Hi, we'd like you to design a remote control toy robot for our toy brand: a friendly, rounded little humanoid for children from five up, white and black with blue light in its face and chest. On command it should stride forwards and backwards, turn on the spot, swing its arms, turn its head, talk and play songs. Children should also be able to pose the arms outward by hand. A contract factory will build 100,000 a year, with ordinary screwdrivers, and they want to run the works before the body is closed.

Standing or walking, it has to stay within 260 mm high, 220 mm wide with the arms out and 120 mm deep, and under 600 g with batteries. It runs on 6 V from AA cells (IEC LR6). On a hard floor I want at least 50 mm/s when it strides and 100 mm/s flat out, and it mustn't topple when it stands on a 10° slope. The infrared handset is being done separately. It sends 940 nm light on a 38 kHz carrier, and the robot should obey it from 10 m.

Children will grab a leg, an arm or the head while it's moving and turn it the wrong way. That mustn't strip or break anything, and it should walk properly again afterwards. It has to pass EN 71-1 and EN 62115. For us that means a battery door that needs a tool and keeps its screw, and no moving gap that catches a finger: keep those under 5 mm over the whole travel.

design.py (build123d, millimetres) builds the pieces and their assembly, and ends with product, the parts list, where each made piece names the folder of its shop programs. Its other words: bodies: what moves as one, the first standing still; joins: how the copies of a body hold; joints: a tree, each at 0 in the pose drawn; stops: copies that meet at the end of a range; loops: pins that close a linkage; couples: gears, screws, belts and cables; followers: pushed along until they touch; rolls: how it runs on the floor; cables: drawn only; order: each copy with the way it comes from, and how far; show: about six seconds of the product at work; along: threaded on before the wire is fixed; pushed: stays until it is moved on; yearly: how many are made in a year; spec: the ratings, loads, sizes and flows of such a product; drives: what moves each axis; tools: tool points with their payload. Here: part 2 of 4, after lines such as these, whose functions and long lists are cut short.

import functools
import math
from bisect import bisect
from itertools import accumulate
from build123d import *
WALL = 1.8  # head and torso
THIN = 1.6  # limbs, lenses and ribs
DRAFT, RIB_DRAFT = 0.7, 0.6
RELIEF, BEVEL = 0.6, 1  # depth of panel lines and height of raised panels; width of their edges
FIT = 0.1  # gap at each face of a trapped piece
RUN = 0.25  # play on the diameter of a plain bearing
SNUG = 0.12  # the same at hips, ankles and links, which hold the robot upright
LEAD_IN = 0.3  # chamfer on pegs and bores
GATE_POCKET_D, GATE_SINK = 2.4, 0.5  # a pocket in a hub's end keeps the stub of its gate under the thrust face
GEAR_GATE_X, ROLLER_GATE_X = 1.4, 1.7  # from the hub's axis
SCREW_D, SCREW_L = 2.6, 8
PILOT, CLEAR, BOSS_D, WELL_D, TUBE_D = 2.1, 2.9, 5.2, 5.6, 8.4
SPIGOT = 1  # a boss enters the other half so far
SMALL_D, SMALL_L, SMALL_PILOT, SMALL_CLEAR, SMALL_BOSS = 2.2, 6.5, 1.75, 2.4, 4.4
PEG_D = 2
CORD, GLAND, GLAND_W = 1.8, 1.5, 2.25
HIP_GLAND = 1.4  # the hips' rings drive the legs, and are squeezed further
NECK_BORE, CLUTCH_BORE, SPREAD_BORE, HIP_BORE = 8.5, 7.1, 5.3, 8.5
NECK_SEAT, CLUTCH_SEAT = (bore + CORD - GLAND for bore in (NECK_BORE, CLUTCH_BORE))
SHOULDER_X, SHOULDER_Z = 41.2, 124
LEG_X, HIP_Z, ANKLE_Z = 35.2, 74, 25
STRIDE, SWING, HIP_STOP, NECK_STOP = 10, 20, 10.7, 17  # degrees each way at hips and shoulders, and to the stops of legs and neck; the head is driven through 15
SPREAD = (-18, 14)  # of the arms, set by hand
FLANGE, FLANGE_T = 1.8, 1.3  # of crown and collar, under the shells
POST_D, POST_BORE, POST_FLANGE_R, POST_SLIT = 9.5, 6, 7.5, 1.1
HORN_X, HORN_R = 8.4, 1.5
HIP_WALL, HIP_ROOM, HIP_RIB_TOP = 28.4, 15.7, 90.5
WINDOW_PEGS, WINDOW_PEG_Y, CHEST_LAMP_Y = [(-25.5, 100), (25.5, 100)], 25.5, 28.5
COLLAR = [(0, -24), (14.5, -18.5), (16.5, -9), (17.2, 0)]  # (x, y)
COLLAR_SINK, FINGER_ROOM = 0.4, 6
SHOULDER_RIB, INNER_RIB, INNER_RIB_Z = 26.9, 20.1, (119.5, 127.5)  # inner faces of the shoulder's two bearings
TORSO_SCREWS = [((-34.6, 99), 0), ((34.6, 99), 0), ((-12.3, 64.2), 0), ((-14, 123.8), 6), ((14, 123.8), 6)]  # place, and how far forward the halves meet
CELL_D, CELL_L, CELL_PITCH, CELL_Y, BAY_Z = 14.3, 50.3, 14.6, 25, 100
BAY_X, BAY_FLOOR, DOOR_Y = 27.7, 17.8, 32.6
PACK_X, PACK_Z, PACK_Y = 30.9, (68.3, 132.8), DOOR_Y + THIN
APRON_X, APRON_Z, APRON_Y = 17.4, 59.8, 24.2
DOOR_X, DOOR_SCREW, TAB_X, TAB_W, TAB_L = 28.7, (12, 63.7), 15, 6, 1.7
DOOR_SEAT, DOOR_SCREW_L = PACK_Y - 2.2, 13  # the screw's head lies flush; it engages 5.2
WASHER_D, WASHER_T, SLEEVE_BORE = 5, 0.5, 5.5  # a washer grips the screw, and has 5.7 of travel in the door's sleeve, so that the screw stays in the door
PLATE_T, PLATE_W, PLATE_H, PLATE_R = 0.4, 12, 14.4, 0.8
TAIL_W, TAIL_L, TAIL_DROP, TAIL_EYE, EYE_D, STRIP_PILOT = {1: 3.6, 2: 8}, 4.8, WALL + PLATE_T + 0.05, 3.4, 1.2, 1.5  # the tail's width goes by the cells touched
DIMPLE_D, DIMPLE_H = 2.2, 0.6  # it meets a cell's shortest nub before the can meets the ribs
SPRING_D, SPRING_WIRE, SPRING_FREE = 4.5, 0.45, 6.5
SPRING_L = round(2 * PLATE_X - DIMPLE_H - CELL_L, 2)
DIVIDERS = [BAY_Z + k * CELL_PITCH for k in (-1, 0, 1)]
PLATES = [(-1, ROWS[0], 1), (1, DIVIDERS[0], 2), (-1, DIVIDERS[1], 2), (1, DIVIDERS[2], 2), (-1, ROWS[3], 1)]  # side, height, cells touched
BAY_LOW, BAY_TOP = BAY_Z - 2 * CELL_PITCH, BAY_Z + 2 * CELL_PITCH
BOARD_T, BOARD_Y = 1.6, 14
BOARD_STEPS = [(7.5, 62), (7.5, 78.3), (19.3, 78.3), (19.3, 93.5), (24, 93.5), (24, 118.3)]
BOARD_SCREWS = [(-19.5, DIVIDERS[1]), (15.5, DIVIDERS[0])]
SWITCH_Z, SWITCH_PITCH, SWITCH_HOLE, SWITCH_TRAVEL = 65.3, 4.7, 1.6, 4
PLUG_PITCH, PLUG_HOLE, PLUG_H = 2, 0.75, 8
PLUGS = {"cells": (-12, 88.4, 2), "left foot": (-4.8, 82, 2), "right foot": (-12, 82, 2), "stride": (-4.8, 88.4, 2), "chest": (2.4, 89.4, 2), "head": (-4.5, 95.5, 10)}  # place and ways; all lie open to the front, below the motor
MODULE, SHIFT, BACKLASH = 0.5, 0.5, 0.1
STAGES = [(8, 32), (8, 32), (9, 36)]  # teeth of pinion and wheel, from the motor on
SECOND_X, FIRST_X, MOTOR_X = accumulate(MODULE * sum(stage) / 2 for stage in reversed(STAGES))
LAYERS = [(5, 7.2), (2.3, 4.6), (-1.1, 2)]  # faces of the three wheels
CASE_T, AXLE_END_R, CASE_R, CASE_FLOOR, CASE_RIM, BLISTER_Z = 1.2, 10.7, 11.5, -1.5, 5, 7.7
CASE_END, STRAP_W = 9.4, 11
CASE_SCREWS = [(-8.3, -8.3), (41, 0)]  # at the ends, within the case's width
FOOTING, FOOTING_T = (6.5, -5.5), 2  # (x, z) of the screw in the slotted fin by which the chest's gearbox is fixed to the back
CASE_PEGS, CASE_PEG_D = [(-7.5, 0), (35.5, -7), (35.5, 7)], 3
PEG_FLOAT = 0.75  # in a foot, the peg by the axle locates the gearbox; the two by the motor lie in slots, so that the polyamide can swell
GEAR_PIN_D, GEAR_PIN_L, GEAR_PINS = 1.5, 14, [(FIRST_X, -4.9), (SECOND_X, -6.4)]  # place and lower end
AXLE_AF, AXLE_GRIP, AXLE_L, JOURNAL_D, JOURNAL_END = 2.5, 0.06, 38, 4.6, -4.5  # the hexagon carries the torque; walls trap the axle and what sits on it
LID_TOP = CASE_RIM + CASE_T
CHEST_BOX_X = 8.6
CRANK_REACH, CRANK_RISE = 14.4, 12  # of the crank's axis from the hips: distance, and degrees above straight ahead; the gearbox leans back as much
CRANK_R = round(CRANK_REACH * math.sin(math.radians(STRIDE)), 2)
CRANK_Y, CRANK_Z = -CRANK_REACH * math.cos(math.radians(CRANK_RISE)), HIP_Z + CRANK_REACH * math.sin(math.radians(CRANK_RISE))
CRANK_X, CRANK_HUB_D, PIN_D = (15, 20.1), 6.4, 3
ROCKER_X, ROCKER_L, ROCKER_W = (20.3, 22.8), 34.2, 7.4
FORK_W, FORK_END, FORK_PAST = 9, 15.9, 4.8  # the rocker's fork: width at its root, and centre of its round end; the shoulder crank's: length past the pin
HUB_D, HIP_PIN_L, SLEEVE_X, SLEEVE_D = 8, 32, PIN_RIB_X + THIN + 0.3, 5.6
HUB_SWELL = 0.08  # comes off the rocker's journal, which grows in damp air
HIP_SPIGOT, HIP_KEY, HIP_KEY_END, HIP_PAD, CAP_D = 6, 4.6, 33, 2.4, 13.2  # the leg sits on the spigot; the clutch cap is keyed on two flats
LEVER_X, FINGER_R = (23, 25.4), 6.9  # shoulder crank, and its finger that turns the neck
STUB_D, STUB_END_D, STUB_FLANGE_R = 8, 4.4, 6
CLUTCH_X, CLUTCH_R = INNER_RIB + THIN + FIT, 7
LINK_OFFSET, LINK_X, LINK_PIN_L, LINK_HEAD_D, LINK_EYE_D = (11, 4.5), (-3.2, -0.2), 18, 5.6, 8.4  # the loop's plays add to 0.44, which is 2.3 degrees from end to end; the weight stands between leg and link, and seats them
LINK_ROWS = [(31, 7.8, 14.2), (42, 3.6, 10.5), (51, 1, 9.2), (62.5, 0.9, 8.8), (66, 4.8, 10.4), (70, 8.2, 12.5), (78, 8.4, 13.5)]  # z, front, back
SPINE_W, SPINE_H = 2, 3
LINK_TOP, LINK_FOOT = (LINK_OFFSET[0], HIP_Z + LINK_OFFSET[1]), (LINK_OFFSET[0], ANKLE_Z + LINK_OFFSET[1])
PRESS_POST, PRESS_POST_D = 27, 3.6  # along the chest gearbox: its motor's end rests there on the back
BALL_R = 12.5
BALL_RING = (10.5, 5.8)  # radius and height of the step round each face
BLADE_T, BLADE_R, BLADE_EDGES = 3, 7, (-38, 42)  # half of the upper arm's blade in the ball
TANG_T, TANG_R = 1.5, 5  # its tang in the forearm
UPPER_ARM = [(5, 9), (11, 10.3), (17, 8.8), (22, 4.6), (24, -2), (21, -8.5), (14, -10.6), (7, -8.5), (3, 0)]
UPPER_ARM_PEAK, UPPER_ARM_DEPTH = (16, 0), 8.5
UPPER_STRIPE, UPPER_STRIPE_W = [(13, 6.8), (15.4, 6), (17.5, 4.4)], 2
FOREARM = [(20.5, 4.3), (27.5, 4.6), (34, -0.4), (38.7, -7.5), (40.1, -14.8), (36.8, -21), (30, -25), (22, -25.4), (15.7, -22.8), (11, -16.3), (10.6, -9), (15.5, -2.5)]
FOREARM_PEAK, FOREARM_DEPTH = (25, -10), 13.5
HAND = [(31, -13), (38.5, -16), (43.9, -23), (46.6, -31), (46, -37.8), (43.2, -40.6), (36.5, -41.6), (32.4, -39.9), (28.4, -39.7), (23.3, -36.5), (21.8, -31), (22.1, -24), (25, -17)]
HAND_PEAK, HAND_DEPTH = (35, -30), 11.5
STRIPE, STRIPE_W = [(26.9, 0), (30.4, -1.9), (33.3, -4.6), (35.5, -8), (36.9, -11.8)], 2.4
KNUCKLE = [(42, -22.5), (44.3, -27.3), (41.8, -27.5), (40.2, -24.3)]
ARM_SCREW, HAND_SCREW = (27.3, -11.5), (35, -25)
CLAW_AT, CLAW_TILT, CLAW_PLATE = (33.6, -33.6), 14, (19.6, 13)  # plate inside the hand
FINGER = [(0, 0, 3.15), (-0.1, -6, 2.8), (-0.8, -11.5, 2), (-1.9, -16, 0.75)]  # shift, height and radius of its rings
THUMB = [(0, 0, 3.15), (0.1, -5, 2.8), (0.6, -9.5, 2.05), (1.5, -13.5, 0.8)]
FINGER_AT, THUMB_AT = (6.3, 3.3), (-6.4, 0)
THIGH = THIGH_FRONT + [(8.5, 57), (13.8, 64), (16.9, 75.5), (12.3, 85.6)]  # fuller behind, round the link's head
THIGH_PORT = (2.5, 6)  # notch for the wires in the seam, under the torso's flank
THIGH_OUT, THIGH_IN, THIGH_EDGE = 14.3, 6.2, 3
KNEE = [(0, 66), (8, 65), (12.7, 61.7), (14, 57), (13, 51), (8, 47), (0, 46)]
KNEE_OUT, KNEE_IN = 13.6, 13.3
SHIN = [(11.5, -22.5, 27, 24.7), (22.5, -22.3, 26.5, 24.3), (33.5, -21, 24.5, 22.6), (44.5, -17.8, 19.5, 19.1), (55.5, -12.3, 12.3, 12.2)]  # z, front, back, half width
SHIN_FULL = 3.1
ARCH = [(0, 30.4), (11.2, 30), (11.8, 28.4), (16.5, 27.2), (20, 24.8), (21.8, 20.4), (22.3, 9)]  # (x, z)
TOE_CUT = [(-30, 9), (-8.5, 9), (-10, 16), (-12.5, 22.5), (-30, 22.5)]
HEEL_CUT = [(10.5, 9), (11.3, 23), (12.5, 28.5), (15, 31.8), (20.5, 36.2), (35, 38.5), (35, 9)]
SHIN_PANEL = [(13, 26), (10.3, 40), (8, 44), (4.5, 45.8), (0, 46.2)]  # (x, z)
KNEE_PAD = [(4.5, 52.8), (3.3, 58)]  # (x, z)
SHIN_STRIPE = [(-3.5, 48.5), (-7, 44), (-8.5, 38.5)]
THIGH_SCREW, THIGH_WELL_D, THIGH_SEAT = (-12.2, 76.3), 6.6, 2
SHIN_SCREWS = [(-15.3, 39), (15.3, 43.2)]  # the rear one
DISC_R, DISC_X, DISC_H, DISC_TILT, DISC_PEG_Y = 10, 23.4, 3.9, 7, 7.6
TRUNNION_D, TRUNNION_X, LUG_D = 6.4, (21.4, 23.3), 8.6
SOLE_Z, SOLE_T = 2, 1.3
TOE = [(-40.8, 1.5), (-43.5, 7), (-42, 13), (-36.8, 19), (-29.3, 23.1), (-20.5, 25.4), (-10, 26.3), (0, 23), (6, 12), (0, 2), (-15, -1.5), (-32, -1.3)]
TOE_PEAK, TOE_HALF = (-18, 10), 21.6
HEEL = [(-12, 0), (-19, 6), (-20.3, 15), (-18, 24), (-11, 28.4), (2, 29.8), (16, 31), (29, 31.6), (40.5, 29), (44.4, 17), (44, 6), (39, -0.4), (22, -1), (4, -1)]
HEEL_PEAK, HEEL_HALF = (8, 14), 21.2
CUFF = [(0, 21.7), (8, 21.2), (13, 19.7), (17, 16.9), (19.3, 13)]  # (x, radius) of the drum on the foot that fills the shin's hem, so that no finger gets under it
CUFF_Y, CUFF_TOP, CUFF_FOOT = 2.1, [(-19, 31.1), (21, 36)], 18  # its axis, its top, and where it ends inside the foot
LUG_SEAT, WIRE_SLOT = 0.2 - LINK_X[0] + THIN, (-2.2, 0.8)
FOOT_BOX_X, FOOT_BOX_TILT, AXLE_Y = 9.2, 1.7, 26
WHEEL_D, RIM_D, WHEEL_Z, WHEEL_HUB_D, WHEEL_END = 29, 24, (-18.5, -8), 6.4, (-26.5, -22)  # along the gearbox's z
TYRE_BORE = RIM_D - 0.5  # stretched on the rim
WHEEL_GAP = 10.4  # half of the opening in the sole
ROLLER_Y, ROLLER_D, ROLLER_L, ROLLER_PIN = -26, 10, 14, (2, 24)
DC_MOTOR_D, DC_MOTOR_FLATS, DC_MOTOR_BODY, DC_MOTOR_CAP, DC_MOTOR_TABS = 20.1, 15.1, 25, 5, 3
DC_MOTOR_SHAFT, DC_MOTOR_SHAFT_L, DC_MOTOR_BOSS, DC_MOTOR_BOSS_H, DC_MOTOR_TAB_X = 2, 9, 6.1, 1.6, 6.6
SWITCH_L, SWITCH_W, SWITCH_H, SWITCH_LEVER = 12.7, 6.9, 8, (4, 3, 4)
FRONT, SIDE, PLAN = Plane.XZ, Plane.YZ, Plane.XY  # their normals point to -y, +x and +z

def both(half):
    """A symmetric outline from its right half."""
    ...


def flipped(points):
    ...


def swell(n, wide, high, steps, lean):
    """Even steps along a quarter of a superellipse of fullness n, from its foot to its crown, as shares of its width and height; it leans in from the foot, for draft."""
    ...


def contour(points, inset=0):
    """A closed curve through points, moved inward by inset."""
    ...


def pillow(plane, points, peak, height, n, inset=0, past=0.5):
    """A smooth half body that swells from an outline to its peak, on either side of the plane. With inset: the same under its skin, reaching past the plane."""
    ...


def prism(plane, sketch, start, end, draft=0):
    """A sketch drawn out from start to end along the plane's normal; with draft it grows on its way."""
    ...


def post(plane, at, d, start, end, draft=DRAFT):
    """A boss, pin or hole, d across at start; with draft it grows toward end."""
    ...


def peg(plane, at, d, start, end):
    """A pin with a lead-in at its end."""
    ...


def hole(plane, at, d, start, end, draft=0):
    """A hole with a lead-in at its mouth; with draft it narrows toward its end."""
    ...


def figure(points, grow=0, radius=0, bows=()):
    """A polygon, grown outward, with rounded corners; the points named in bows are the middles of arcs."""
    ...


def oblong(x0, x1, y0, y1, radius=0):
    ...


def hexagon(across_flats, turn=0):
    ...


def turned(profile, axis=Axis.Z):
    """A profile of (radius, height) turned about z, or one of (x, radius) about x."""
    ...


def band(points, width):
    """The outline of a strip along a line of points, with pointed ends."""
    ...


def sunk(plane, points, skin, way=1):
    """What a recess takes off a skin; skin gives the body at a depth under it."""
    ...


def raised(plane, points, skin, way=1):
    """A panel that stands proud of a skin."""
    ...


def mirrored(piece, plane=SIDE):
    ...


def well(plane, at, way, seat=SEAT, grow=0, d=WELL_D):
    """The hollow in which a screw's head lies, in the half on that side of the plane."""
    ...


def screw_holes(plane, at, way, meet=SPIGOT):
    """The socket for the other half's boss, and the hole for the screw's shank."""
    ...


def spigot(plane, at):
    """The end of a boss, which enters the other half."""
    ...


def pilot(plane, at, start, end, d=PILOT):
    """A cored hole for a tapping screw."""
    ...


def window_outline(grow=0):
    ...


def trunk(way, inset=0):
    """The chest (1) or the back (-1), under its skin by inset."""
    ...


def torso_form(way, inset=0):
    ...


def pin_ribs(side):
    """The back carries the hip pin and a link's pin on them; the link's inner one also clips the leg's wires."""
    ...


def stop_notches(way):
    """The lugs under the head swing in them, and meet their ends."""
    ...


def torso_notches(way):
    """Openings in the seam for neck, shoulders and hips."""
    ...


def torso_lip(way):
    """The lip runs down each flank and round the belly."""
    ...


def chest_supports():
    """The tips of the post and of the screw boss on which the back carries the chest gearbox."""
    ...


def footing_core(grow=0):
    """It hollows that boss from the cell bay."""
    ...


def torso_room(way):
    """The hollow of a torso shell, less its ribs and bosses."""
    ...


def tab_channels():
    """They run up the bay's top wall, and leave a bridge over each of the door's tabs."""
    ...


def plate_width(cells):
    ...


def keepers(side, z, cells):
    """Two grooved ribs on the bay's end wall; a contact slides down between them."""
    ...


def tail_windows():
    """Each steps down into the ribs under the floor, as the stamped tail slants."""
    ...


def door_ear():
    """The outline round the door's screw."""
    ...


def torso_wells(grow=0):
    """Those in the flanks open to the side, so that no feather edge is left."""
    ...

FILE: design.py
def switch_slot():
    wide, high = SWITCH_LEVER[0] + SWITCH_TRAVEL + 1, SWITCH_LEVER[1] + 1
    return prism(FRONT, oblong(-wide / 2, wide / 2, SWITCH_Z - high / 2, SWITCH_Z + high / 2, 0.5), -20, -30)


@functools.cache
def make_torso_rear():
    """Cell bay, switch and screw wells"""
    with BuildPart() as shell:
        add(torso_form(-1))
        add(torso_room(-1), mode=Mode.SUBTRACT)
        add([post(FRONT, at, TUBE_D - 0.3, ahead - FIT, -0.5, RIB_DRAFT) for at, ahead in TORSO_SCREWS if ahead])
        rest, boss = chest_supports()
        add([post(FRONT, (tip.X, tip.Z), d, -tip.Y, 1 - BAY_FLOOR, RIB_DRAFT) for tip, d in ((rest, PRESS_POST_D), (boss, SMALL_BOSS))])
        add(post(FRONT, (boss.X, boss.Z), SMALL_BOSS + 2.2, -BOARD_Y, 1 - BAY_FLOOR, 0))  # the board lies on this step too
        add([rib for s in (1, -1) for rib in pin_ribs(s)])
        add([prism(FRONT, oblong(s * 6, s * 12, z - 0.6, z + 0.6), -BAY_FLOOR - 3.6, 0.5 - BAY_FLOOR, DRAFT) for z in DIVIDERS for s in (1, -1)])
        add([post(FRONT, at, SMALL_BOSS + 0.4, -BOARD_Y, 1 - BAY_FLOOR, 0) for at in BOARD_SCREWS])
        add([post(FRONT, at, SMALL_BOSS - 0.6, -BAY_FLOOR - 2.3, 0.5 - BAY_FLOOR, 0) for at in BOARD_SCREWS])
        for plate in PLATES:
            add(keepers(*plate))
        for cut in [*tail_windows(), footing_core(), pilot(FRONT, (boss.X, boss.Z), -boss.Y, FOOTING_T - SMALL_L - 1 - boss.Y, SMALL_PILOT)]:
            add(cut, mode=Mode.SUBTRACT)
        add(prism(FRONT, oblong(-DOOR_X - 2 * FIT, DOOR_X + 2 * FIT, APRON_Z, BAY_TOP + 3 * FIT), -DOOR_Y, -PACK_Y - 1), mode=Mode.SUBTRACT)
        add([*tab_channels(), *torso_lip(-1), switch_slot()], mode=Mode.SUBTRACT)
        add(torso_notches(-1), mode=Mode.SUBTRACT)
        for cut in [*torso_wells(), *(cut for at, ahead in TORSO_SCREWS for cut in screw_holes(FRONT, at, -1, SPIGOT - ahead))]:
            add(cut, mode=Mode.SUBTRACT)
        add([pilot(FRONT, DOOR_SCREW, -APRON_Y, DOOR_SCREW_L + 0.6 - DOOR_SEAT), *(pilot(FRONT, at, -BOARD_Y, -BAY_FLOOR - 3, SMALL_PILOT) for at in BOARD_SCREWS)], mode=Mode.SUBTRACT)
    return shell.part


@functools.cache
def make_chest_window():
    with BuildPart() as window:
        add(prism(FRONT, window_outline(-FIT), 15, 50))
        add(trunk(1, -RELIEF), mode=Mode.INTERSECT)
        add(trunk(1, THIN), mode=Mode.SUBTRACT)
        add([peg(FRONT, at, PEG_D, 50, WINDOW_PEG_Y) & trunk(1, THIN / 2) for at in WINDOW_PEGS])
    return window.part


def collar_outline(grow, back=0):
    (x, _), corners = COLLAR[-1], both(COLLAR)
    return figure([*corners[:4], (x, 9), (-x, 9), *corners[4:]], grow) & oblong(-30, 30, -40, back)


def collar_room(inset=WALL + FIT + 0.2, rim=-1.4, back=0.2):
    """It runs out to both sides along the seam, over the fingers of the shoulder cranks."""
    return (prism(PLAN, collar_outline(rim, back) + oblong(-20, 20, -FINGER_ROOM, back), 120, 140) & trunk(1, inset)) + trunk(1, inset + FLANGE_T - 0.2)


@functools.cache
def make_collar():
    """The front half of the neck's upper bearing."""
    with BuildPart() as collar:
        add(prism(PLAN, collar_outline(-FIT), 125, 140) & trunk(1, COLLAR_SINK))
        add(prism(PLAN, collar_outline(1.4) & oblong(-30, 30, -20, -FINGER_ROOM - 0.5), 125, 140) & trunk(1, WALL + FIT))
        add(collar_room(), mode=Mode.SUBTRACT)
        add([post(PLAN, (0, 0), POST_D + RUN, 125, 140, 0), *stop_notches(1)], mode=Mode.SUBTRACT)
    return collar.part


@functools.cache
def make_door():
    """It slides up under two bridges and is shut by one captive screw"""
    with BuildPart() as door:
        with BuildSketch(FRONT.offset(-DOOR_Y)):
            add(oblong(-DOOR_X, DOOR_X, PACK_Z[0] + 0.6, BAY_TOP, 0.8))
            add(door_ear())
        extrude(amount=-THIN)
        add([prism(FRONT, oblong(at - TAB_W / 2, at + TAB_W / 2, BAY_TOP - 1.5, BAY_TOP + TAB_L - 0.2), 1.4 - DOOR_Y, -DOOR_Y) for at in (-TAB_X, TAB_X)])
        add(post(FRONT, DOOR_SCREW, TUBE_D - 0.2, -DOOR_Y, -APRON_Y, -RIB_DRAFT))
        add([well(FRONT, DOOR_SCREW, -1, DOOR_SEAT, d=BOSS_D + 0.2), post(FRONT, DOOR_SCREW, CLEAR, -APRON_Y, -PACK_Y, 0), post(FRONT, DOOR_SCREW, SLEEVE_BORE, THIN - DOOR_SEAT, 1 - APRON_Y, RIB_DRAFT)], mode=Mode.SUBTRACT)
        with BuildSketch(FRONT.offset(-PACK_Y)):  # grip
            with Locations((0, BAY_LOW + 9)):
                with GridLocations(0, 3, 1, 3):
                    SlotOverall(18, 1.4)
        extrude(amount=RELIEF, mode=Mode.SUBTRACT)
    return door.part


def dimples(cells):
    return [((k - (cells - 1) / 2) * CELL_PITCH, CELL_Y - BAY_FLOOR) for k in range(cells)]


def tail(cells, angle):
    """A contact's tail, bent by that angle."""
    centre, turn = Vector(2 * PLATE_T - TAIL_DROP, 2 * PLATE_T), math.radians(angle)
    way, slack = Vector(-math.cos(turn), math.sin(turn)), (math.pi / 2 - turn) * 1.5 * PLATE_T
    bend = lambda r, share: centre - Vector(math.sin(share * turn), math.cos(share * turn)) * r
    outer, inner = ([(0, centre.Y - r), *(bend(r, share) for share in (0, 0.5, 1)), bend(r, 1) + way * (TAIL_L - centre.Y + slack)] for r in (2 * PLATE_T, PLATE_T))
    section = figure([tuple(p)[:2] for p in outer + inner[::-1]], bows=[outer[2], inner[2]])
    with BuildPart() as strip:
        add(prism(SIDE, section, -TAIL_W[cells] / 2, TAIL_W[cells] / 2))
        if cells == 1:  # eye for the wire
            eye = outer[3] + way * (TAIL_EYE - centre.Y + slack)
            add(post(Plane((0, eye.X, eye.Y), z_dir=(0, way.Y, -way.X)), (0, 0), EYE_D, -1, 1, 0), mode=Mode.SUBTRACT)
    return strip.part


def contact(cells, angle=90):
    with BuildPart() as plate:
        with BuildSketch():
            with Locations((0, PLATE_H / 2)):
                RectangleRounded(plate_width(cells), PLATE_H, PLATE_R)
        extrude(amount=PLATE_T)
        for level, mode in ((PLATE_T, Mode.ADD), (0, Mode.SUBTRACT)):
            with Locations(*((*at, level) for at in dimples(cells))):
                Cone(DIMPLE_D / 2 + DIMPLE_H, DIMPLE_D / 2, DIMPLE_H, align=(Align.CENTER, Align.CENTER, Align.MIN), mode=mode)
        add(tail(cells, angle))
    return plate.part


@functools.cache
def make_end_contact():
    return contact(1)


@functools.cache
def make_bridge_contact():
    return contact(2)


@functools.cache
def make_cell_spring():
    with BuildPart() as spring:
        with BuildSketch():
            Circle(SPRING_D / 2)
            Circle(SPRING_D / 2 - SPRING_WIRE, mode=Mode.SUBTRACT)
        extrude(amount=SPRING_L)
    return spring.part


def plug_pins(name):
    x, z, ways = PLUGS[name]
    return [(x + (k - (ways - 1) / 2) * PLUG_PITCH, z) for k in range(ways)]


BOARD_OUTLINE = both(BOARD_STEPS)
SWITCH_PINS = [(k * SWITCH_PITCH, SWITCH_Z) for k in (-1, 0, 1)]


@functools.cache
def make_main_board():
    rest, boss = chest_supports()
    with BuildPart() as board:
        with BuildSketch():
            add(figure(BOARD_OUTLINE, radius=1))
            for places, d in ((BOARD_SCREWS, SMALL_CLEAR), ([(rest.X, rest.Z)], PRESS_POST_D + 0.7), ([(boss.X, boss.Z)], SMALL_BOSS + 0.9), (SWITCH_PINS, SWITCH_HOLE), ([pin for name in PLUGS for pin in plug_pins(name)], PLUG_HOLE)):
                with Locations(*places):
                    Circle(d / 2, mode=Mode.SUBTRACT)
        extrude(amount=BOARD_T)
    return board.part


# Gearbox


def gear_outline(teeth, pinion):
    """Involute teeth of 20 degrees. A pinion is shifted out and has a tooth toward -x; a wheel is shifted in and has a gap toward +x."""
    shift, pitch, angle = SHIFT if pinion else -SHIFT, MODULE * teeth / 2, math.radians(20)
    base, root, tip = pitch * math.cos(angle), pitch + MODULE * (shift - 1.25), pitch + MODULE * (shift + (0.8 if pinion else 1))
    involute = lambda a: math.tan(a) - a
    half = lambda r: (math.pi / 2 + 2 * shift * math.tan(angle) - BACKLASH / MODULE / 2) / teeth + involute(angle) - involute(math.acos(min(base / r, 1)))
    spot = lambda r, a: (r * math.cos(a), r * math.sin(a))
    flank, step = [base, (base + tip) / 2, tip], 2 * math.pi / teeth
    edges = []
    for k in range(teeth):
        a = k * step + (math.pi if pinion else step / 2)
        edges += [Edge.make_line(spot(root, a - half(base)), spot(base, a - half(base))), Edge.make_three_point_arc(*(spot(r, a - half(r)) for r in flank))]
        edges += [Edge.make_line(spot(tip, a - half(tip)), spot(tip, a + half(tip)))]
        edges += [Edge.make_three_point_arc(*(spot(r, a + half(r)) for r in reversed(flank))), Edge.make_line(spot(base, a + half(base)), spot(root, a + half(base)))]
        edges += [Edge.make_three_point_arc(spot(root, a + half(base)), spot(root, a + step / 2), spot(root, a + step - half(base)))]
    return Face(Wire(edges))


def tip_radius(stage):
    return MODULE * (STAGES[stage][1] / 2 + 1 - SHIFT)


@functools.cache
def make_pinion():
    low, high = DC_MOTOR_BOSS_H + 0.6, LAYERS[0][1] + 0.2
    with BuildPart() as pinion:
        with BuildSketch(PLAN.offset(low)):
            add(gear_outline(STAGES[0][0], True))
        extrude(amount=high - low)
        add(hole(PLAN, (0, 0), DC_MOTOR_SHAFT - 0.08, low, high), mode=Mode.SUBTRACT)  # pressed on the knurl of the motor's shaft
    return pinion.part


def gate_pocket(x, face):
    return post(PLAN, (x, 0), GATE_POCKET_D, face - GATE_SINK, face + GATE_SINK)


def compound_gear(stage, top):
    """The wheel of one stage on the pinion of the next; it runs on its pin between floor and lid."""
    low, high = LAYERS[stage]
    with BuildPart() as gear:
        add(prism(PLAN, gear_outline(STAGES[stage][1], False), low, high))
        add(prism(PLAN, gear_outline(STAGES[stage + 1][0], True), LAYERS[stage + 1][0] - 0.15, low))
        add(post(PLAN, (0, 0), 3.2, CASE_FLOOR + 0.15, low, 0))
        add(post(PLAN, (0, 0), 4, high, top - 0.15, 0))
        add(hole(PLAN, (0, 0), GEAR_PIN_D + 0.12, CASE_FLOOR + 0.15, top), mode=Mode.SUBTRACT)
        add(gate_pocket(GEAR_GATE_X, top - 0.15), mode=Mode.SUBTRACT)
    return gear.part


@functools.cache
def make_first_gear():
    return compound_gear(0, BLISTER_Z)


@functools.cache
def make_second_gear():
    return compound_gear(1, CASE_RIM)


def hexagon_seat(low, high, *ends):
    """The bore for an axle: a tight seat, and a drafted lead from each end."""
    leads = [prism(PLAN, hexagon(AXLE_AF + 0.04), low if end < low else high, end, RIB_DRAFT) for end in ends]
    return [prism(PLAN, hexagon(AXLE_AF - AXLE_GRIP), low, high), *leads]


@functools.cache
def make_output_gear():
    low, high = LAYERS[2]
    r = JOURNAL_D / 2
    with BuildPart() as gear:
        add(prism(PLAN, gear_outline(STAGES[2][1], False), low, high))
        add(turned([(0, JOURNAL_END), (r - 0.2, JOURNAL_END), (r - 0.03, JOURNAL_END + 0.3), (r, CASE_FLOOR + 0.15), (r + 1, CASE_FLOOR + 0.15), (r + 1, 0), (r + 0.5, 0), (r + 0.5, CASE_RIM - 0.15), (r, CASE_RIM - 0.15), (r, LID_TOP - 0.2), (r - 0.2, LID_TOP), (0, LID_TOP)]))
        add(hexagon_seat(high - 3, high, JOURNAL_END - 1, LID_TOP + 1), mode=Mode.SUBTRACT)
    return gear.part


@functools.cache
def make_axle():
    with BuildPart() as axle:
        with BuildSketch():
            add(hexagon(AXLE_AF))
        extrude(amount=AXLE_L / 2, both=True)
    return axle.part


def case_outline(inset=0, ears=True):
    small, large = AXLE_END_R - inset, CASE_R - inset
    lean, ends = math.asin((large - small) / MOTOR_X), [(-small, 0), (MOTOR_X + large, 0)]
    side = [(x - r * math.sin(lean), r * math.cos(lean)) for x, r in ((0, small), (MOTOR_X, large))]
    with BuildSketch() as outline:
        add(figure([ends[0], *side, ends[1], *((x, -y) for x, y in reversed(side))], bows=ends))
        add(oblong(-20, MOTOR_X + CASE_END - inset, -20, 20), mode=Mode.INTERSECT)
        if ears:
            with Locations(*CASE_SCREWS):
                Circle(SMALL_BOSS / 2 - 0.1 - inset)
    return outline.sketch


def motor_pocket():
    half = DC_MOTOR_FLATS / 2 + FIT
    return prism(PLAN, oblong(MOTOR_X - half, MOTOR_X + half, -12, 12), -DC_MOTOR_BODY - 0.05, CASE_FLOOR + 0.5, RIB_DRAFT) & post(PLAN, (MOTOR_X, 0), DC_MOTOR_D + 2 * FIT, -30, 0, 0)


def footing(under):
    """The slotted fin; it is turned as far as the chest gearbox leans."""
    x, z = FOOTING
    place = Pos(x, 0, 0) * Rot(0, 0, CRANK_RISE)
    with BuildPart() as fin:
        add(prism(PLAN, oblong(-2.8, 3.3, 0.03 - FOOTING_T / 2, FOOTING_T / 2 - 0.03), z - 2.2, under, 0.5))
        add(prism(PLAN, oblong(-3.6, 0, -FOOTING_T / 2 + 0.2, FOOTING_T / 2 - 0.2), JOURNAL_END + 0.2, under))
        add(prism(FRONT, figure([(-SMALL_CLEAR / 2, z), (0, z + SMALL_CLEAR / 2), (SMALL_CLEAR / 2, z), (SMALL_CLEAR / 2 + FIT, z - 3), (-SMALL_CLEAR / 2 - FIT, z - 3)], bows=[(0, z + SMALL_CLEAR / 2)]), -2, 2), mode=Mode.SUBTRACT)
    return place * fin.part


@functools.cache
def make_gear_case():
    """A tray for the gears, with a stirrup that holds the motor by its flats."""
    under = CASE_FLOOR - CASE_T
    with BuildPart() as case:
        add(prism(PLAN, case_outline(0, False), CASE_RIM, under, -DRAFT))
        add([post(PLAN, at, SMALL_BOSS - 0.2, CASE_RIM, under, -DRAFT) for at in CASE_SCREWS])
        add(prism(PLAN, case_outline(CASE_T - 0.1, False), CASE_RIM, CASE_FLOOR, -DRAFT), mode=Mode.SUBTRACT)
        add([post(PLAN, at, SMALL_BOSS - 0.5, CASE_RIM, CASE_FLOOR) for at in CASE_SCREWS])
        half = DC_MOTOR_FLATS / 2 + CASE_T + 0.4
        add(prism(PLAN, oblong(MOTOR_X - half, MOTOR_X + half, -STRAP_W / 2, STRAP_W / 2), under, -DC_MOTOR_BODY - 0.05 - CASE_T, -RIB_DRAFT))
        add(post(PLAN, (0, 0), JOURNAL_D + 2 * CASE_T + RUN, JOURNAL_END, under))
        add([post(PLAN, (x, 0), 4, end - 1.1, under) for x, end in GEAR_PINS])
        add(footing(under))
        add(motor_pocket(), mode=Mode.SUBTRACT)
        add(post(PLAN, (MOTOR_X, 0), DC_MOTOR_BOSS + 2 * FIT, -30, -20, 0), mode=Mode.SUBTRACT)
        add(hole(PLAN, (0, 0), JOURNAL_D + RUN - 0.05, CASE_FLOOR, JOURNAL_END), mode=Mode.SUBTRACT)
        add([hole(PLAN, (x, 0), GEAR_PIN_D + 0.05, CASE_FLOOR, end) for x, end in GEAR_PINS], mode=Mode.SUBTRACT)
        add([pilot(PLAN, at, CASE_RIM, CASE_FLOOR, SMALL_PILOT) for at in CASE_SCREWS], mode=Mode.SUBTRACT)
    return case.part


def blister(grow):
    """The room for the first wheel and the motor's pinion."""
    with BuildSketch() as outline:
        with Locations((FIRST_X, 0)):
            Circle(tip_radius(0) + 0.4 + grow)
        with Locations((MOTOR_X, 0)):
            Circle(DC_MOTOR_BOSS / 2 + 0.05 + grow)
    return outline.sketch


@functools.cache
def make_gear_lid():
    """Its open collar centres the motor's boss and holds the can in the stirrup."""
    top = BLISTER_Z + CASE_T
    with BuildPart() as lid:
        add(prism(PLAN, case_outline(), CASE_RIM, LID_TOP))
        add(prism(PLAN, blister(CASE_T), LID_TOP, top))
        add(post(PLAN, (MOTOR_X, 0), DC_MOTOR_BOSS + 2.8, 0.05, CASE_RIM))
        add([post(PLAN, (x, 0), 4, end + GEAR_PIN_L + 1.1, LID_TOP) for x, end in GEAR_PINS])
        add([peg(PLAN, at, CASE_PEG_D, LID_TOP, top) for at in CASE_PEGS])
        add(prism(PLAN, blister(0), BLISTER_Z, -1, RIB_DRAFT), mode=Mode.SUBTRACT)
        add([hole(PLAN, (x, 0), GEAR_PIN_D + 0.05, mouth, end + GEAR_PIN_L + FIT) for (x, end), mouth in zip(GEAR_PINS, (BLISTER_Z, CASE_RIM))], mode=Mode.SUBTRACT)
        for at, d in [((0, 0), JOURNAL_D + RUN - 0.05), ((MOTOR_X, 0), DC_MOTOR_SHAFT + 0.6), *((at, SMALL_CLEAR) for at in CASE_SCREWS)]:
            add(post(PLAN, at, d, 0, 15, 0), mode=Mode.SUBTRACT)
    return lid.part


def foot_box(side=1, x=0):
    """Where the gearbox lies in a foot whose seam is at x."""
    tilt = math.radians(FOOT_BOX_TILT)
    return Plane((x + side * FOOT_BOX_X, AXLE_Y, WHEEL_D / 2), (0, -math.cos(tilt), math.sin(tilt)), (side, 0, 0))


CHEST_BOX = Plane((CHEST_BOX_X, CRANK_Y, CRANK_Z), (0, math.sin(math.radians(CRANK_RISE)), math.cos(math.radians(CRANK_RISE))), (1, 0, 0))


def seen_from_side(box, at):
    point = box.from_local_coords(at)
    return point.Y, point.Z


@functools.cache
def make_wheel():
    (low, high), (end, shoulder), rim, hub = WHEEL_Z, WHEEL_END, RIM_D / 2, WHEEL_HUB_D / 2
    web = (low + high) / 2
    with BuildPart() as wheel:
        add(turned([(0, end), (hub - 0.9, end), (hub - 0.65, end + 0.3), (hub - 0.6, shoulder), (hub, shoulder), (hub + 0.15, web - 0.8), (rim - THIN, web - 0.8), (rim - THIN + 0.1, low), (rim + 1.2, low), (rim + 1.2, low + 1.2), (rim + 0.05, low + 1.2),
                    (rim - 0.05, high - 0.4), (rim - 0.4, high), (rim - THIN + 0.1, high), (rim - THIN, web + 0.8), (hub + 0.15, web + 0.8), (hub, JOURNAL_END - 0.3), (0, JOURNAL_END - 0.3)]))
        add(hexagon_seat(web, web + 3, 0), mode=Mode.SUBTRACT)
        add(post(PLAN, (0, 0), 3, web, end - 1, RIB_DRAFT), mode=Mode.SUBTRACT)
    return wheel.part


@functools.cache
def make_tyre():
    low, high, rim, tread = WHEEL_Z[0] + 1.2, WHEEL_Z[1], TYRE_BORE / 2, WHEEL_D / 2
    with BuildPart() as tyre:
        with BuildSketch(FRONT) as section:
            add(figure([(rim, low), (tread - 0.1, low), (tread, (low + high) / 2), (tread - 0.1, high), (rim - 0.1, high)]))
            fillet(section.vertices().group_by(Axis.X)[-2], 1)
        revolve(axis=Axis.Z)
    return tyre.part


@functools.cache
def make_roller():
    r, half, bore = ROLLER_D / 2, ROLLER_L / 2, (ROLLER_PIN[0] + RUN) / 2
    side = [(bore + 0.08, half), (bore + 1.1, half), (bore + 1.2, 1), (r - 1.4, 1), (r - 1.3, half - 0.4), (r - 0.4, half - 0.4), (r - 0.08, half - 0.8)]
    with BuildPart() as roller:
        with BuildSketch(FRONT):
            add(figure([(bore, 0), *side, (r, 0), *((x, -z) for x, z in reversed(side))]))
        revolve(axis=Axis.Z)
        add(gate_pocket(ROLLER_GATE_X, half), mode=Mode.SUBTRACT)
    return roller.part


# Stride linkage


@functools.cache
def make_crank():
    """Along z from the robot's middle; its pin lies toward +x."""
    low, high = CRANK_X
    with BuildPart() as crank:
        add(post(PLAN, (0, 0), CRANK_HUB_D, low, high - THIN))
        add(post(PLAN, (0, 0), 2 * CRANK_R + PIN_D + 0.6, high - THIN, high, 0))
        add(peg(PLAN, (CRANK_R, 0), PIN_D, high, ROCKER_X[1] + 0.4))
        add(prism(PLAN, hexagon(AXLE_AF - AXLE_GRIP, 30), low - 1, AXLE_L / 2), mode=Mode.SUBTRACT)
        add(hole(PLAN, (0, 0), AXLE_AF - 0.1, low, low + 1), mode=Mode.SUBTRACT)
    return crank.part


def fork(start, end):
    """A slot along x for a pin, open and flared at its end."""
    r = PIN_D / 2 + FIT
    side = [(start, r), (end - 1.2, r), (end + 1.2, r + 1.2)]
    return figure([(start - r, 0), *side, *((x, -y) for x, y in reversed(side))], bows=[(start - r, 0)])


@functools.cache
def make_left_rocker():
    """About the hip axis: the crank's pin runs in its fork, its own pin swings the arm, its long sleeve runs on the hip pin, and its spigot carries the leg."""
    low, high = ROCKER_X
    tip, prong = (FORK_END + ROCKER_W / 2, 0), [(0, FORK_W / 2), (CRANK_REACH - CRANK_R, FORK_W / 2), (FORK_END, ROCKER_W / 2)]
    inside, face, pin_end = HIP_WALL - WALL - 0.25, LEG_X - THIGH_IN, LEVER_X[1] + 0.3
    sleeve, hub, journal, spigot_r = SLEEVE_D / 2, HUB_D / 2, (HUB_D - HUB_SWELL) / 2, HIP_SPIGOT / 2
    with BuildPart() as rocker:
        with BuildSketch(SIDE.offset(low)):
            Circle(hub + 2.5)
            SlotCenterPoint((0, ROCKER_L / 2), (0, ROCKER_L), ROCKER_W - 1)
            add(figure([*prong, tip, *((x, -y) for x, y in reversed(prong))], bows=[tip]), rotation=180 - CRANK_RISE)
            add(fork(CRANK_REACH - CRANK_R - 0.3, tip[0]), rotation=180 - CRANK_RISE, mode=Mode.SUBTRACT)
        extrude(amount=high - low)
        add(turned([(SLEEVE_X, 0), (SLEEVE_X, sleeve - 0.1), (low, sleeve + 0.1), (high, hub + 1), (inside - LEAD_IN, hub + 0.9), (inside, hub + 0.6), (inside, journal), (face, journal), (face, spigot_r),
                    (HIP_KEY_END - LEAD_IN, spigot_r - 0.04), (HIP_KEY_END, spigot_r - LEAD_IN), (HIP_KEY_END, 0)], Axis.X))
        add([prism(SIDE, oblong(-hub, hub, s * HIP_KEY / 2, s * hub), face + HIP_PAD, HIP_KEY_END) for s in (1, -1)], mode=Mode.SUBTRACT)
        add(peg(SIDE, (0, ROCKER_L), PIN_D, high, pin_end))
        add([hole(SIDE, (0, 0), PIN_D + SNUG, SLEEVE_X, HIP_PIN_L / 2 + 0.2), post(SIDE, (0, 0), PIN_D - 0.6, high, HIP_PIN_L / 2)], mode=Mode.SUBTRACT)
        add(pilot(SIDE, (0, 0), HIP_KEY_END, HIP_KEY_END - SCREW_L), mode=Mode.SUBTRACT)
    return rocker.part


@functools.cache
def make_clutch_cap():
    """Along z from the robot's middle. Keyed and screwed to the rocker, it presses a ring on the leg, which slips at about 0.2 N m when a child forces it."""
    pad, top = LEG_X - THIGH_IN + HIP_PAD, HIP_KEY_END + THIN
    with BuildPart() as cap:
        add(turned([(0, pad + 0.2), (HIP_BORE / 2 - LEAD_IN, pad + 0.2), (HIP_BORE / 2, pad + 0.2 + LEAD_IN), (HIP_BORE / 2, pad + HIP_GLAND), (CAP_D / 2, pad + HIP_GLAND), (CAP_D / 2, top), (0, top)]))
        add(post(PLAN, (0, 0), HIP_SPIGOT + FIT, pad, HIP_KEY_END, 0) & prism(PLAN, oblong(-HUB_D, HUB_D, -HIP_KEY / 2 - 0.03, HIP_KEY / 2 + 0.03), pad, top), mode=Mode.SUBTRACT)
        add(post(PLAN, (0, 0), CLEAR, pad, top, 0), mode=Mode.SUBTRACT)
    return cap.part


@functools.cache
def make_right_rocker():
    return mirrored(make_left_rocker())


@functools.cache
def make_shoulder_crank():
    """About the shoulder axis. Its hub is a cup round the clutch ring, which swings the arm and slips when a child forces it."""
    low, high = LEVER_X
    reach = SHOULDER_Z - HIP_Z - ROCKER_L
    with BuildPart() as crank:
        with BuildSketch(SIDE.offset(CLUTCH_X)):
            Circle(CLUTCH_R)
            SlotCenterPoint((0, FINGER_R / 2), (0, FINGER_R), 5)
        extrude(amount=high - CLUTCH_X)
        with BuildSketch(SIDE.offset(low)):
            add(oblong(-ROCKER_W / 2, ROCKER_W / 2, -reach - FORK_PAST, 0, 1))
            add(fork(reach - 0.4, reach + FORK_PAST), rotation=-90, mode=Mode.SUBTRACT)
        extrude(amount=high - low)
        add([hole(SIDE, (0, 0), CLUTCH_SEAT + 2 * GLAND, high, high + FIT - GLAND_W), post(SIDE, (0, 0), CLUTCH_SEAT + RUN, CLUTCH_X, high, 0)], mode=Mode.SUBTRACT)
        add(post(SIDE, (0, FINGER_R), PIN_D - 0.05, HORN_X - PIN_D / 2, CLUTCH_X, 1.5))
        fillet(crank.edges().group_by(Axis.X)[0], PIN_D / 2 - 0.2)
    return crank.part

@functools.cache
def make_left_link():
    """Parallel to the leg, it keeps the sole flat and the torso upright. It is widest where it bows in at the knee, and its head is pressed on a steel pin."""
    low, high = LINK_X
    middle = [((front + back) / 2, z) for z, front, back in LINK_ROWS[1:]]
    with BuildPart() as link:
        with BuildSketch(SIDE.offset(low)):
            add(figure([*((back, z) for z, _, back in LINK_ROWS), *((front, z) for z, front, _ in reversed(LINK_ROWS))]))
            with Locations(LINK_FOOT):
                Circle(LINK_EYE_D / 2)
                Circle((BOSS_D + SNUG) / 2, mode=Mode.SUBTRACT)
        extrude(amount=high - low)
        with BuildSketch(SIDE.offset(high)):  # a spine against buckling
            add(figure([*((y + SPINE_W / 2, z) for y, z in middle), *((y - SPINE_W / 2, z) for y, z in reversed(middle))]))
        extrude(amount=SPINE_H - 0.5)
        add(post(SIDE, LINK_TOP, LINK_HEAD_D, low, high + SPINE_H, -RIB_DRAFT))
        add(hole(SIDE, LINK_TOP, PIN_D - 0.02, low, high + SPINE_H), mode=Mode.SUBTRACT)  # steel on steel
    return link.part


@functools.cache
def make_right_link():
    return mirrored(make_left_link())


# Arms; the right one is the left one turned round, but for its shells


def blade_edge(angle, radius):
    return radius * math.cos(math.radians(angle)), radius * math.sin(math.radians(angle))


def ball_slot(way):
    """The gap between the halves in which the upper arm's blade turns; its ends are the stops."""
    end = BLADE_EDGES[1] + SPREAD[1]
    corner = blade_edge(end, 15)
    return prism(FRONT, figure([(0, 0), (corner[0], -corner[1]), (15, -corner[1]), (15, corner[1]), corner]), -way, way * (BLADE_T + FIT))


def ball_form(way, inset=0):
    return Solid.make_sphere(BALL_R - inset, Plane((0, 0, 0), (0, way, 0), (1, 0, 0))) & prism(FRONT, oblong(-15, 15, -15, 15), -way * 0.5 * bool(inset), way * 15)


def ball_half(way):
    """With half of the stub that runs in the torso's ribs and carries the shoulder crank."""
    rib, inner, hub, flange = (x - SHOULDER_X for x in (SHOULDER_RIB, INNER_RIB, CLUTCH_X, LEVER_X[1] + FIT))
    end, seat, pad = STUB_END_D / 2, CLUTCH_SEAT / 2, BLADE_T + FIT
    with BuildPart() as half:
        add(turned([(inner - 0.2, 0), (inner - 0.2, end - LEAD_IN), (inner + 0.1, end), (hub, end), (hub + 0.05, seat - 0.4), (hub + 0.6, seat), (flange, seat), (flange + 0.05, STUB_FLANGE_R),
                    (rib - 0.2, STUB_FLANGE_R), (rib - 0.15, STUB_D / 2), (-10.5, STUB_D / 2), (-10.5, 0)], Axis.X))
        add(prism(FRONT, oblong(-25, 0, -10, 10), 0, way * 10), mode=Mode.INTERSECT)
        add(ball_form(way))
        r, ledge = BALL_RING
        add(Plane(origin=(0, 0, 0), z_dir=(0, -way, 0)) * turned([(r, ledge), (BALL_R, ledge), (BALL_R, ledge + 3), (r - 0.4, ledge + 3)]), mode=Mode.SUBTRACT)
        add(ball_slot(way), mode=Mode.SUBTRACT)
        add(ball_form(way, THIN) - post(FRONT, (0, 0), TUBE_D + 0.4, way * pad, way * BALL_R), mode=Mode.SUBTRACT)
        if way > 0:  # the screw clamps the other half on the pivot's end, which sets the squeeze of the blade's two rings
            add(post(FRONT, (0, 0), BOSS_D - FIT, -pad, pad, RIB_DRAFT))
            add(pilot(FRONT, (0, 0), -pad, BALL_R - 2), mode=Mode.SUBTRACT)
        else:
            add([well(FRONT, (0, 0), -1, BLADE_T + THIN), post(FRONT, (0, 0), CLEAR, 0, -BALL_R, 0)], mode=Mode.SUBTRACT)
    return half.part


@functools.cache
def make_ball_front():
    return ball_half(1)


@functools.cache
def make_ball_rear():
    return ball_half(-1)


@functools.cache
def bulb(way, inset=0):
    return pillow(FRONT, UPPER_ARM, UPPER_ARM_PEAK, way * UPPER_ARM_DEPTH, 2.4, inset)


def upper_arm_form(inset=0):
    return bulb(1, inset) - post(FRONT, (0, 0), 2 * (BALL_R + 0.25 + inset), -1, 12)


@functools.cache
def make_upper_arm_a():
    """Half of the black upper arm, with its blade for the ball and its tang for the forearm."""
    with BuildPart() as half:
        add(upper_arm_form())
        add(sunk(FRONT, band(UPPER_STRIPE, UPPER_STRIPE_W), functools.partial(bulb, 1)), mode=Mode.SUBTRACT)
        with BuildSketch(FRONT):
            Circle(BLADE_R)
            add(figure([(0, 0), blade_edge(BLADE_EDGES[0], BALL_R + 1), (BALL_R + 1.5, -4), (BALL_R + 1.5, 4), blade_edge(BLADE_EDGES[1], BALL_R + 1)]))
        extrude(amount=BLADE_T)
        with BuildSketch(FRONT):
            with Locations(ARM_SCREW):
                Circle(TANG_R)
            add(figure([(17.5, -8), (21.5, -0.5), (ARM_SCREW[0] + 2.5, ARM_SCREW[1] + 3), (ARM_SCREW[0] - 2, ARM_SCREW[1] - 3.5)]))
        extrude(amount=TANG_T)
        add(upper_arm_form(THIN - 0.2), mode=Mode.SUBTRACT)
        add([post(FRONT, at, BOSS_D + 0.3, -1, 5, 0) for at in ((0, 0), ARM_SCREW)], mode=Mode.SUBTRACT)
        add(hole(FRONT, (0, 0), BOSS_D + 2 * GLAND_W - FIT, BLADE_T, BLADE_T + FIT - GLAND), mode=Mode.SUBTRACT)  # for a friction ring
    return half.part


@functools.cache
def make_upper_arm_b():
    return mirrored(make_upper_arm_a(), FRONT)


CLAWS = Pos(CLAW_AT[0], 0, CLAW_AT[1]) * Rot(0, CLAW_TILT, 0)


def horn(rings, at, inset=0):
    """A claw that hangs from the plate; with inset, the hollow in it."""
    if inset:
        return Solid.make_cone(rings[0][2] - inset, 0.6, 10, Plane((*at, THIN + 0.1), z_dir=(0, 0, -1)))
    return Solid.make_loft([Wire.make_circle(r, Plane((at[0] + shift, at[1], z))) for shift, z, r in rings])


HORNS = [(FINGER, FINGER_AT), (FINGER, (FINGER_AT[0], -FINGER_AT[1])), (THUMB, THUMB_AT)]


def claw_outline(grow=0):
    long, wide = CLAW_PLATE
    return figure(both([(wide / 2, long / 2), (wide / 2, 0), (wide / 4, -long / 2)]), grow, 1.5).rotate(Axis.Z, -90)


@functools.cache
def make_claws():
    """Two fingers and a thumb on one plate."""
    with BuildPart() as claws:
        add(prism(PLAN, claw_outline(0.3), 0, THIN))
        add([horn(*claw) for claw in HORNS])
        add([horn(*claw, 1.2) for claw in HORNS], mode=Mode.SUBTRACT)
    return claws.part


def arm_form(way, inset=0):
    with BuildPart() as body:
        add(forearm(way, inset))
        add(hand(way, inset))
    return body.part


@functools.cache
def forearm(way, inset=0):
    return pillow(FRONT, FOREARM, FOREARM_PEAK, way * FOREARM_DEPTH, 2.4, inset)


@functools.cache
def hand(way, inset=0):
    return pillow(FRONT, HAND, HAND_PEAK, way * HAND_DEPTH, 2.8, inset)


def arm_notches(way):
    """Openings in the seam for the upper arm and the claws."""
    notches = [bulb(way, -0.2), CLAWS * prism(PLAN, claw_outline(0.3 + FIT), -FIT, THIN + FIT)]
    for (x, y), shift in ((FINGER_AT, -0.1), (THUMB_AT, 0.1)):
        with BuildSketch() as mouth:
            with Locations((x + shift, 0)):
                SlotOverall(2 * (y + FINGER[0][2]) + 0.41, 2 * FINGER[0][2] + 0.4, rotation=90) if y else Circle(THUMB[0][2] + 0.2)
        notches.append(CLAWS * prism(PLAN, mouth.sketch, 0, -10))
    return notches


def arm_shell(way):
    with BuildPart() as room:
        add(arm_form(way, THIN))
        add(post(FRONT, ARM_SCREW, TUBE_D - 0.6 * (way > 0), way * TANG_T, way * 20), mode=Mode.SUBTRACT)
        add(post(FRONT, HAND_SCREW, BOSS_D if way > 0 else TUBE_D, -way, way * 20), mode=Mode.SUBTRACT)
        add(CLAWS * prism(FRONT, oblong(-0.7, 0.7, -10, 6.5), -way, way * 20, RIB_DRAFT), mode=Mode.SUBTRACT)  # holds the claws' plate
    with BuildPart() as shell:
        add(arm_form(way))
        add([sunk(FRONT, line, functools.partial(skin, way), way) for line, skin in ((band(STRIPE, STRIPE_W), forearm), (KNUCKLE, hand))], mode=Mode.SUBTRACT)
        add(room.part, mode=Mode.SUBTRACT)
        add(arm_notches(way), mode=Mode.SUBTRACT)
        if way > 0:
            add([peg(FRONT, ARM_SCREW, BOSS_D + 0.1, TANG_T, -TANG_T), spigot(FRONT, HAND_SCREW)])
            add([pilot(FRONT, ARM_SCREW, -TANG_T, FOREARM_DEPTH - 2), pilot(FRONT, HAND_SCREW, -SPIGOT, HAND_DEPTH - 2.2)], mode=Mode.SUBTRACT)
        else:  # screw wells
            add([well(FRONT, ARM_SCREW, -1, TANG_T + THIN), post(FRONT, ARM_SCREW, CLEAR, 0, -10, 0)], mode=Mode.SUBTRACT)
            add([well(FRONT, HAND_SCREW, -1), *screw_holes(FRONT, HAND_SCREW, -1)], mode=Mode.SUBTRACT)
    return shell.part


@functools.cache
def make_left_arm_front():
    return arm_shell(1)


@functools.cache
def make_left_arm_rear():
    return arm_shell(-1)


@functools.cache
def make_right_arm_front():
    return mirrored(make_left_arm_front())


@functools.cache
def make_right_arm_rear():
    return mirrored(make_left_arm_rear())


# Legs and feet: the outer (1) and inner (-1) halves of the left ones, and their mirror images


@functools.cache
def shin(way, inset=0):
    """Half of the flared shin, lofted through its rows; the room inside runs past both ends."""
    past, rings, quarter = 0.5 * bool(inset), [], swell(SHIN_FULL, 22, 22, 6, 1.5)
    for k, (z, front, back, wide) in enumerate(SHIN):
        under = inset * (1 + 0.01 * k * k)  # the wall leans more toward the knee
        mid, half, high = (front + back) / 2, (back - front) / 2 - under, wide - under + past
        points = [Vector(way * (h * high - past), mid + s * half, z + past * (k - 2) / 2) for s, h in [*quarter, (0, 1), *flipped(quarter)]]
        rings.append(Wire([Edge.make_spline(points, parameters=list(range(len(points)))), Edge.make_line(points[-1], points[0])]))
    return Solid.make_loft(rings)


@functools.cache
def knee(way, inset=0):
    return pillow(SIDE, both(KNEE), (0, 57.5 if way > 0 else 55), KNEE_OUT if way > 0 else -KNEE_IN, 2.6, inset)


def inner_thigh(inset):
    """Flat toward the torso, with a rounded edge."""
    rim = contour(THIGH, inset)
    rings = [rim.moved(Pos(0, 0, 0.5 * (inset > 0))), rim.scale(0.988, about=Vector(0, HIP_Z)).moved(Pos(0, 0, inset - THIGH_IN))]
    with BuildPart() as thigh:
        add(Solid.make_loft([SIDE * Wire([ring]) for ring in rings], ruled=True))
        fillet(thigh.faces().sort_by(Axis.X)[0].edges(), THIGH_EDGE - inset)
    return thigh.part


def disc_seat(way):
    """The plane on which an ankle disc lies; it leans with the shin."""
    tilt = math.radians(DISC_TILT)
    return Plane((way * DISC_X, 0, ANKLE_Z), (0, 1, 0), (way * math.cos(tilt), 0, math.sin(tilt)))


def leg_form(way, inset=0):
    with BuildPart() as body:
        add(shin(way, inset))
        add(knee(way, inset))
        add(pillow(SIDE, THIGH, (0, HIP_Z - 2), THIGH_OUT, 2.5, inset) if way > 0 else inner_thigh(inset))
    return body.part


def leg_notches(way):
    """The hem, cut up over toe and heel so that the foot can rock, and the port for the wires."""
    arch = prism(FRONT, figure(both(ARCH)), 0, 26)
    port = [prism(SIDE, oblong(*THIGH_PORT, HIP_Z + 11, HIP_Z + 17), 1, -2.6)] * (way < 0)
    return [arch, *(prism(SIDE, figure(cut), -way, way * 26, -RIB_DRAFT) for cut in (TOE_CUT, HEEL_CUT)), *port]


def link_arc(width):
    """The path of the link's pin in the thigh, from stop to stop."""
    with BuildSketch() as arc:
        SlotArc(Edge.make_three_point_arc(*(Vector(LINK_OFFSET).rotate(Axis.Z, a) + Vector(0, HIP_Z) for a in (-HIP_STOP + 0.7, 0, HIP_STOP - 0.7))), width)
    return arc.sketch


def leg_shell(way):
    with BuildPart() as room:
        add(leg_form(way, THIN))
        add([post(SIDE, at, BOSS_D if way > 0 else TUBE_D, -way, way * 25) for at in SHIN_SCREWS], mode=Mode.SUBTRACT)
        add(post(SIDE, THIGH_SCREW, THIGH_WELL_D + 2.6 if way > 0 else BOSS_D, -way, way * 15), mode=Mode.SUBTRACT)
        add(post(SIDE, (0, ANKLE_Z), 2 * DISC_R - 1, way * (TRUNNION_X[0] + 0.25), way * 26, 0), mode=Mode.SUBTRACT)
        if way > 0:  # a web from the rear boss to the wall, and a post that keeps the link's pin in the torso
            y, z = SHIN_SCREWS[1]
            add(prism(SIDE, figure(band([(y, z), (y + 5, z + 3)], 3.4)), -1, 25, RIB_DRAFT), mode=Mode.SUBTRACT)
            add(post(SIDE, LINK_TOP, 3, LINK_X[1] + SPINE_H + 0.3, 15), mode=Mode.SUBTRACT)
        else:  # a pad for the clutch ring, and a thick rim where the link's pin stops the leg
            add(prism(SIDE, link_arc(PIN_D + 6) + Pos(0, HIP_Z) * Sketch([Face(Wire.make_circle(CAP_D / 2))]), HIP_PAD - THIGH_IN, -THIGH_IN), mode=Mode.SUBTRACT)
    with BuildPart() as shell:
        add(leg_form(way))
        front = prism(SIDE, oblong(-30, -5, 0, 70), 0, way * 20)
        add([raised(FRONT, both(panel), functools.partial(skin, way)) & front for panel, skin in ((SHIN_PANEL, shin), (KNEE_PAD, knee))])
        add(post(disc_seat(way), (0, 0), 2 * DISC_R - 0.4, -1.5, 0, 0))
        add(post(disc_seat(way), (0, 0), 2 * (DISC_R + FIT), 0, 3, 8), mode=Mode.SUBTRACT)
        if way > 0:
            add(sunk(SIDE, band(SHIN_STRIPE, 2), functools.partial(shin, 1)), mode=Mode.SUBTRACT)
        else:
            add(post(SIDE, THIGH_SCREW, BOSS_D + 0.8, 0, 0.2 - THIGH_IN, -DRAFT))
        add(room.part, mode=Mode.SUBTRACT)
        add(leg_notches(way), mode=Mode.SUBTRACT)
        add(post(SIDE, (0, ANKLE_Z), TRUNNION_D + SNUG, way * 20, way * 26, 0), mode=Mode.SUBTRACT)
        add([post(SIDE, (y, ANKLE_Z), PEG_D + 0.4, way * 20, way * 26, 0) for y in (-DISC_PEG_Y, DISC_PEG_Y)], mode=Mode.SUBTRACT)
        if way > 0:
            add([spigot(SIDE, at) for at in SHIN_SCREWS])
            add([pilot(SIDE, at, -SPIGOT, 11) for at in SHIN_SCREWS], mode=Mode.SUBTRACT)
            add([well(SIDE, THIGH_SCREW, 1, THIGH_SEAT, d=THIGH_WELL_D), post(SIDE, THIGH_SCREW, SMALL_CLEAR, -1, 3, 0)], mode=Mode.SUBTRACT)
        else:
            add(pilot(SIDE, THIGH_SCREW, 0, THIGH_SEAT - SMALL_L - 0.55, SMALL_PILOT), mode=Mode.SUBTRACT)
            for at in SHIN_SCREWS:
                add([well(SIDE, at, -1), *screw_holes(SIDE, at, -1)], mode=Mode.SUBTRACT)
            add([post(SIDE, (0, HIP_Z), HIP_SPIGOT + FIT, -2, -8, 0), prism(SIDE, link_arc(PIN_D + 0.3), -2, -8)], mode=Mode.SUBTRACT)
    return shell.part


@functools.cache
def make_left_leg_outer():
    return leg_shell(1)


@functools.cache
def make_left_leg_inner():
    return leg_shell(-1)


@functools.cache
def make_right_leg_outer():
    return mirrored(make_left_leg_outer())


@functools.cache
def make_right_leg_inner():
    return mirrored(make_left_leg_inner())


@functools.cache
def make_ankle_disc():
    step, hollow = 1.8, DISC_PEG_Y - PEG_D / 2 - 0.3
    with BuildPart() as disc:
        with BuildSketch(FRONT):
            with BuildLine():
                Polyline((hollow - 0.5, 1.4), (hollow, 0), (DISC_R, 0), (DISC_R - 0.1, step - 0.5), (DISC_R - 0.6, step), (DISC_R - 1.5, step), (DISC_R - 2, step + 0.7))
                TangentArc((0, DISC_H), (DISC_R - 2, step + 0.7), tangent=(1, 0))
                TangentArc((0, DISC_H - THIN), (hollow - 0.5, 1.4), tangent=(1, 0))
                Line((0, DISC_H), (0, DISC_H - THIN))
            make_face()
        revolve(axis=Axis.Z)
        add([peg(PLAN, (x, 0), PEG_D, 0, -1.5) for x in (-DISC_PEG_Y, DISC_PEG_Y)])
    return disc.part


def cuff(way, inset=0):
    """Half of the drum that turns inside the shin's hem."""
    (front, low), (back, high) = CUFF_TOP
    side = [(way * (x - inset * x / CUFF[-1][0] - 0.5 * bool(inset) * (x == 0)), r - inset * (1 - 0.4 * (x / CUFF[-1][0]) ** 4)) for x, r in CUFF]
    slope = (high - low) / (back - front)
    with BuildPart() as drum:
        with BuildSketch(Plane((0, CUFF_Y, ANKLE_Z), (1, 0, 0), (0, 1, 0))):
            with BuildLine():
                Spline(*side)
                Polyline(side[-1], (side[-1][0], 0), (side[0][0], 0), side[0])
            make_face()
        revolve(axis=Axis((0, CUFF_Y, ANKLE_Z), (1, 0, 0)))
        add(prism(SIDE, figure([(-30, CUFF_FOOT), (30, CUFF_FOOT), *((y, low + slope * (y - front) - inset) for y in (30, -30))]), -way, way * 25, -DRAFT), mode=Mode.INTERSECT)
    return drum.part


def foot_form(way, inset=0, drum=True):
    sole = SOLE_Z + inset * SOLE_T / THIN
    with BuildPart() as body:
        add(pillow(SIDE, TOE, TOE_PEAK, way * TOE_HALF, 2.7, inset))
        add(pillow(SIDE, HEEL, HEEL_PEAK, way * HEEL_HALF, 6, inset))
        add(prism(SIDE, oblong(-60, 60, -10, sole), -way, way * 25, DRAFT), mode=Mode.SUBTRACT)
        if drum:
            add(cuff(way, inset))
    return body.part


def foot_notches(way):
    """Openings in the sole for roller and wheel, and on top for link and wires."""
    top = SOLE_Z + SOLE_T + 0.8
    notches = [prism(SIDE, oblong(ROLLER_Y - ROLLER_D / 2 - 0.7, ROLLER_Y + ROLLER_D / 2 + 0.7, 0, top), -way, way * (ROLLER_L / 2 + 0.2), -DRAFT)]
    notches.append(prism(SIDE, oblong(AXLE_Y - WHEEL_GAP, AXLE_Y + WHEEL_GAP, 0, top), -way, FOOT_BOX_X + WHEEL_Z[way > 0] + way * 0.8, -DRAFT))
    if way < 0:
        notches.append(prism(SIDE, oblong(LINK_FOOT[0] - 7, LINK_FOOT[0] + LINK_EYE_D / 2 + 0.6, LINK_FOOT[1], 40), 1, LINK_X[0] - 0.2))
        notches.append(prism(SIDE, oblong(*WIRE_SLOT, 29, 36), 1, -3))
    return notches


def hanger_core(grow=0):
    """It hollows the boss for the link's eye from outside, under the shin."""
    return post(SIDE, (LINK_FOOT[0], LINK_FOOT[1] + 0.5), 3.4 + 2 * grow, 8 - grow, 25)


def peg_slot(at, width):
    """The outline of a socket that is drawn out along the gearbox."""
    with BuildSketch() as slot:
        with Locations(at):
            SlotCenterToCenter(PEG_FLOAT, width, rotation=-FOOT_BOX_TILT)
    return slot.sketch
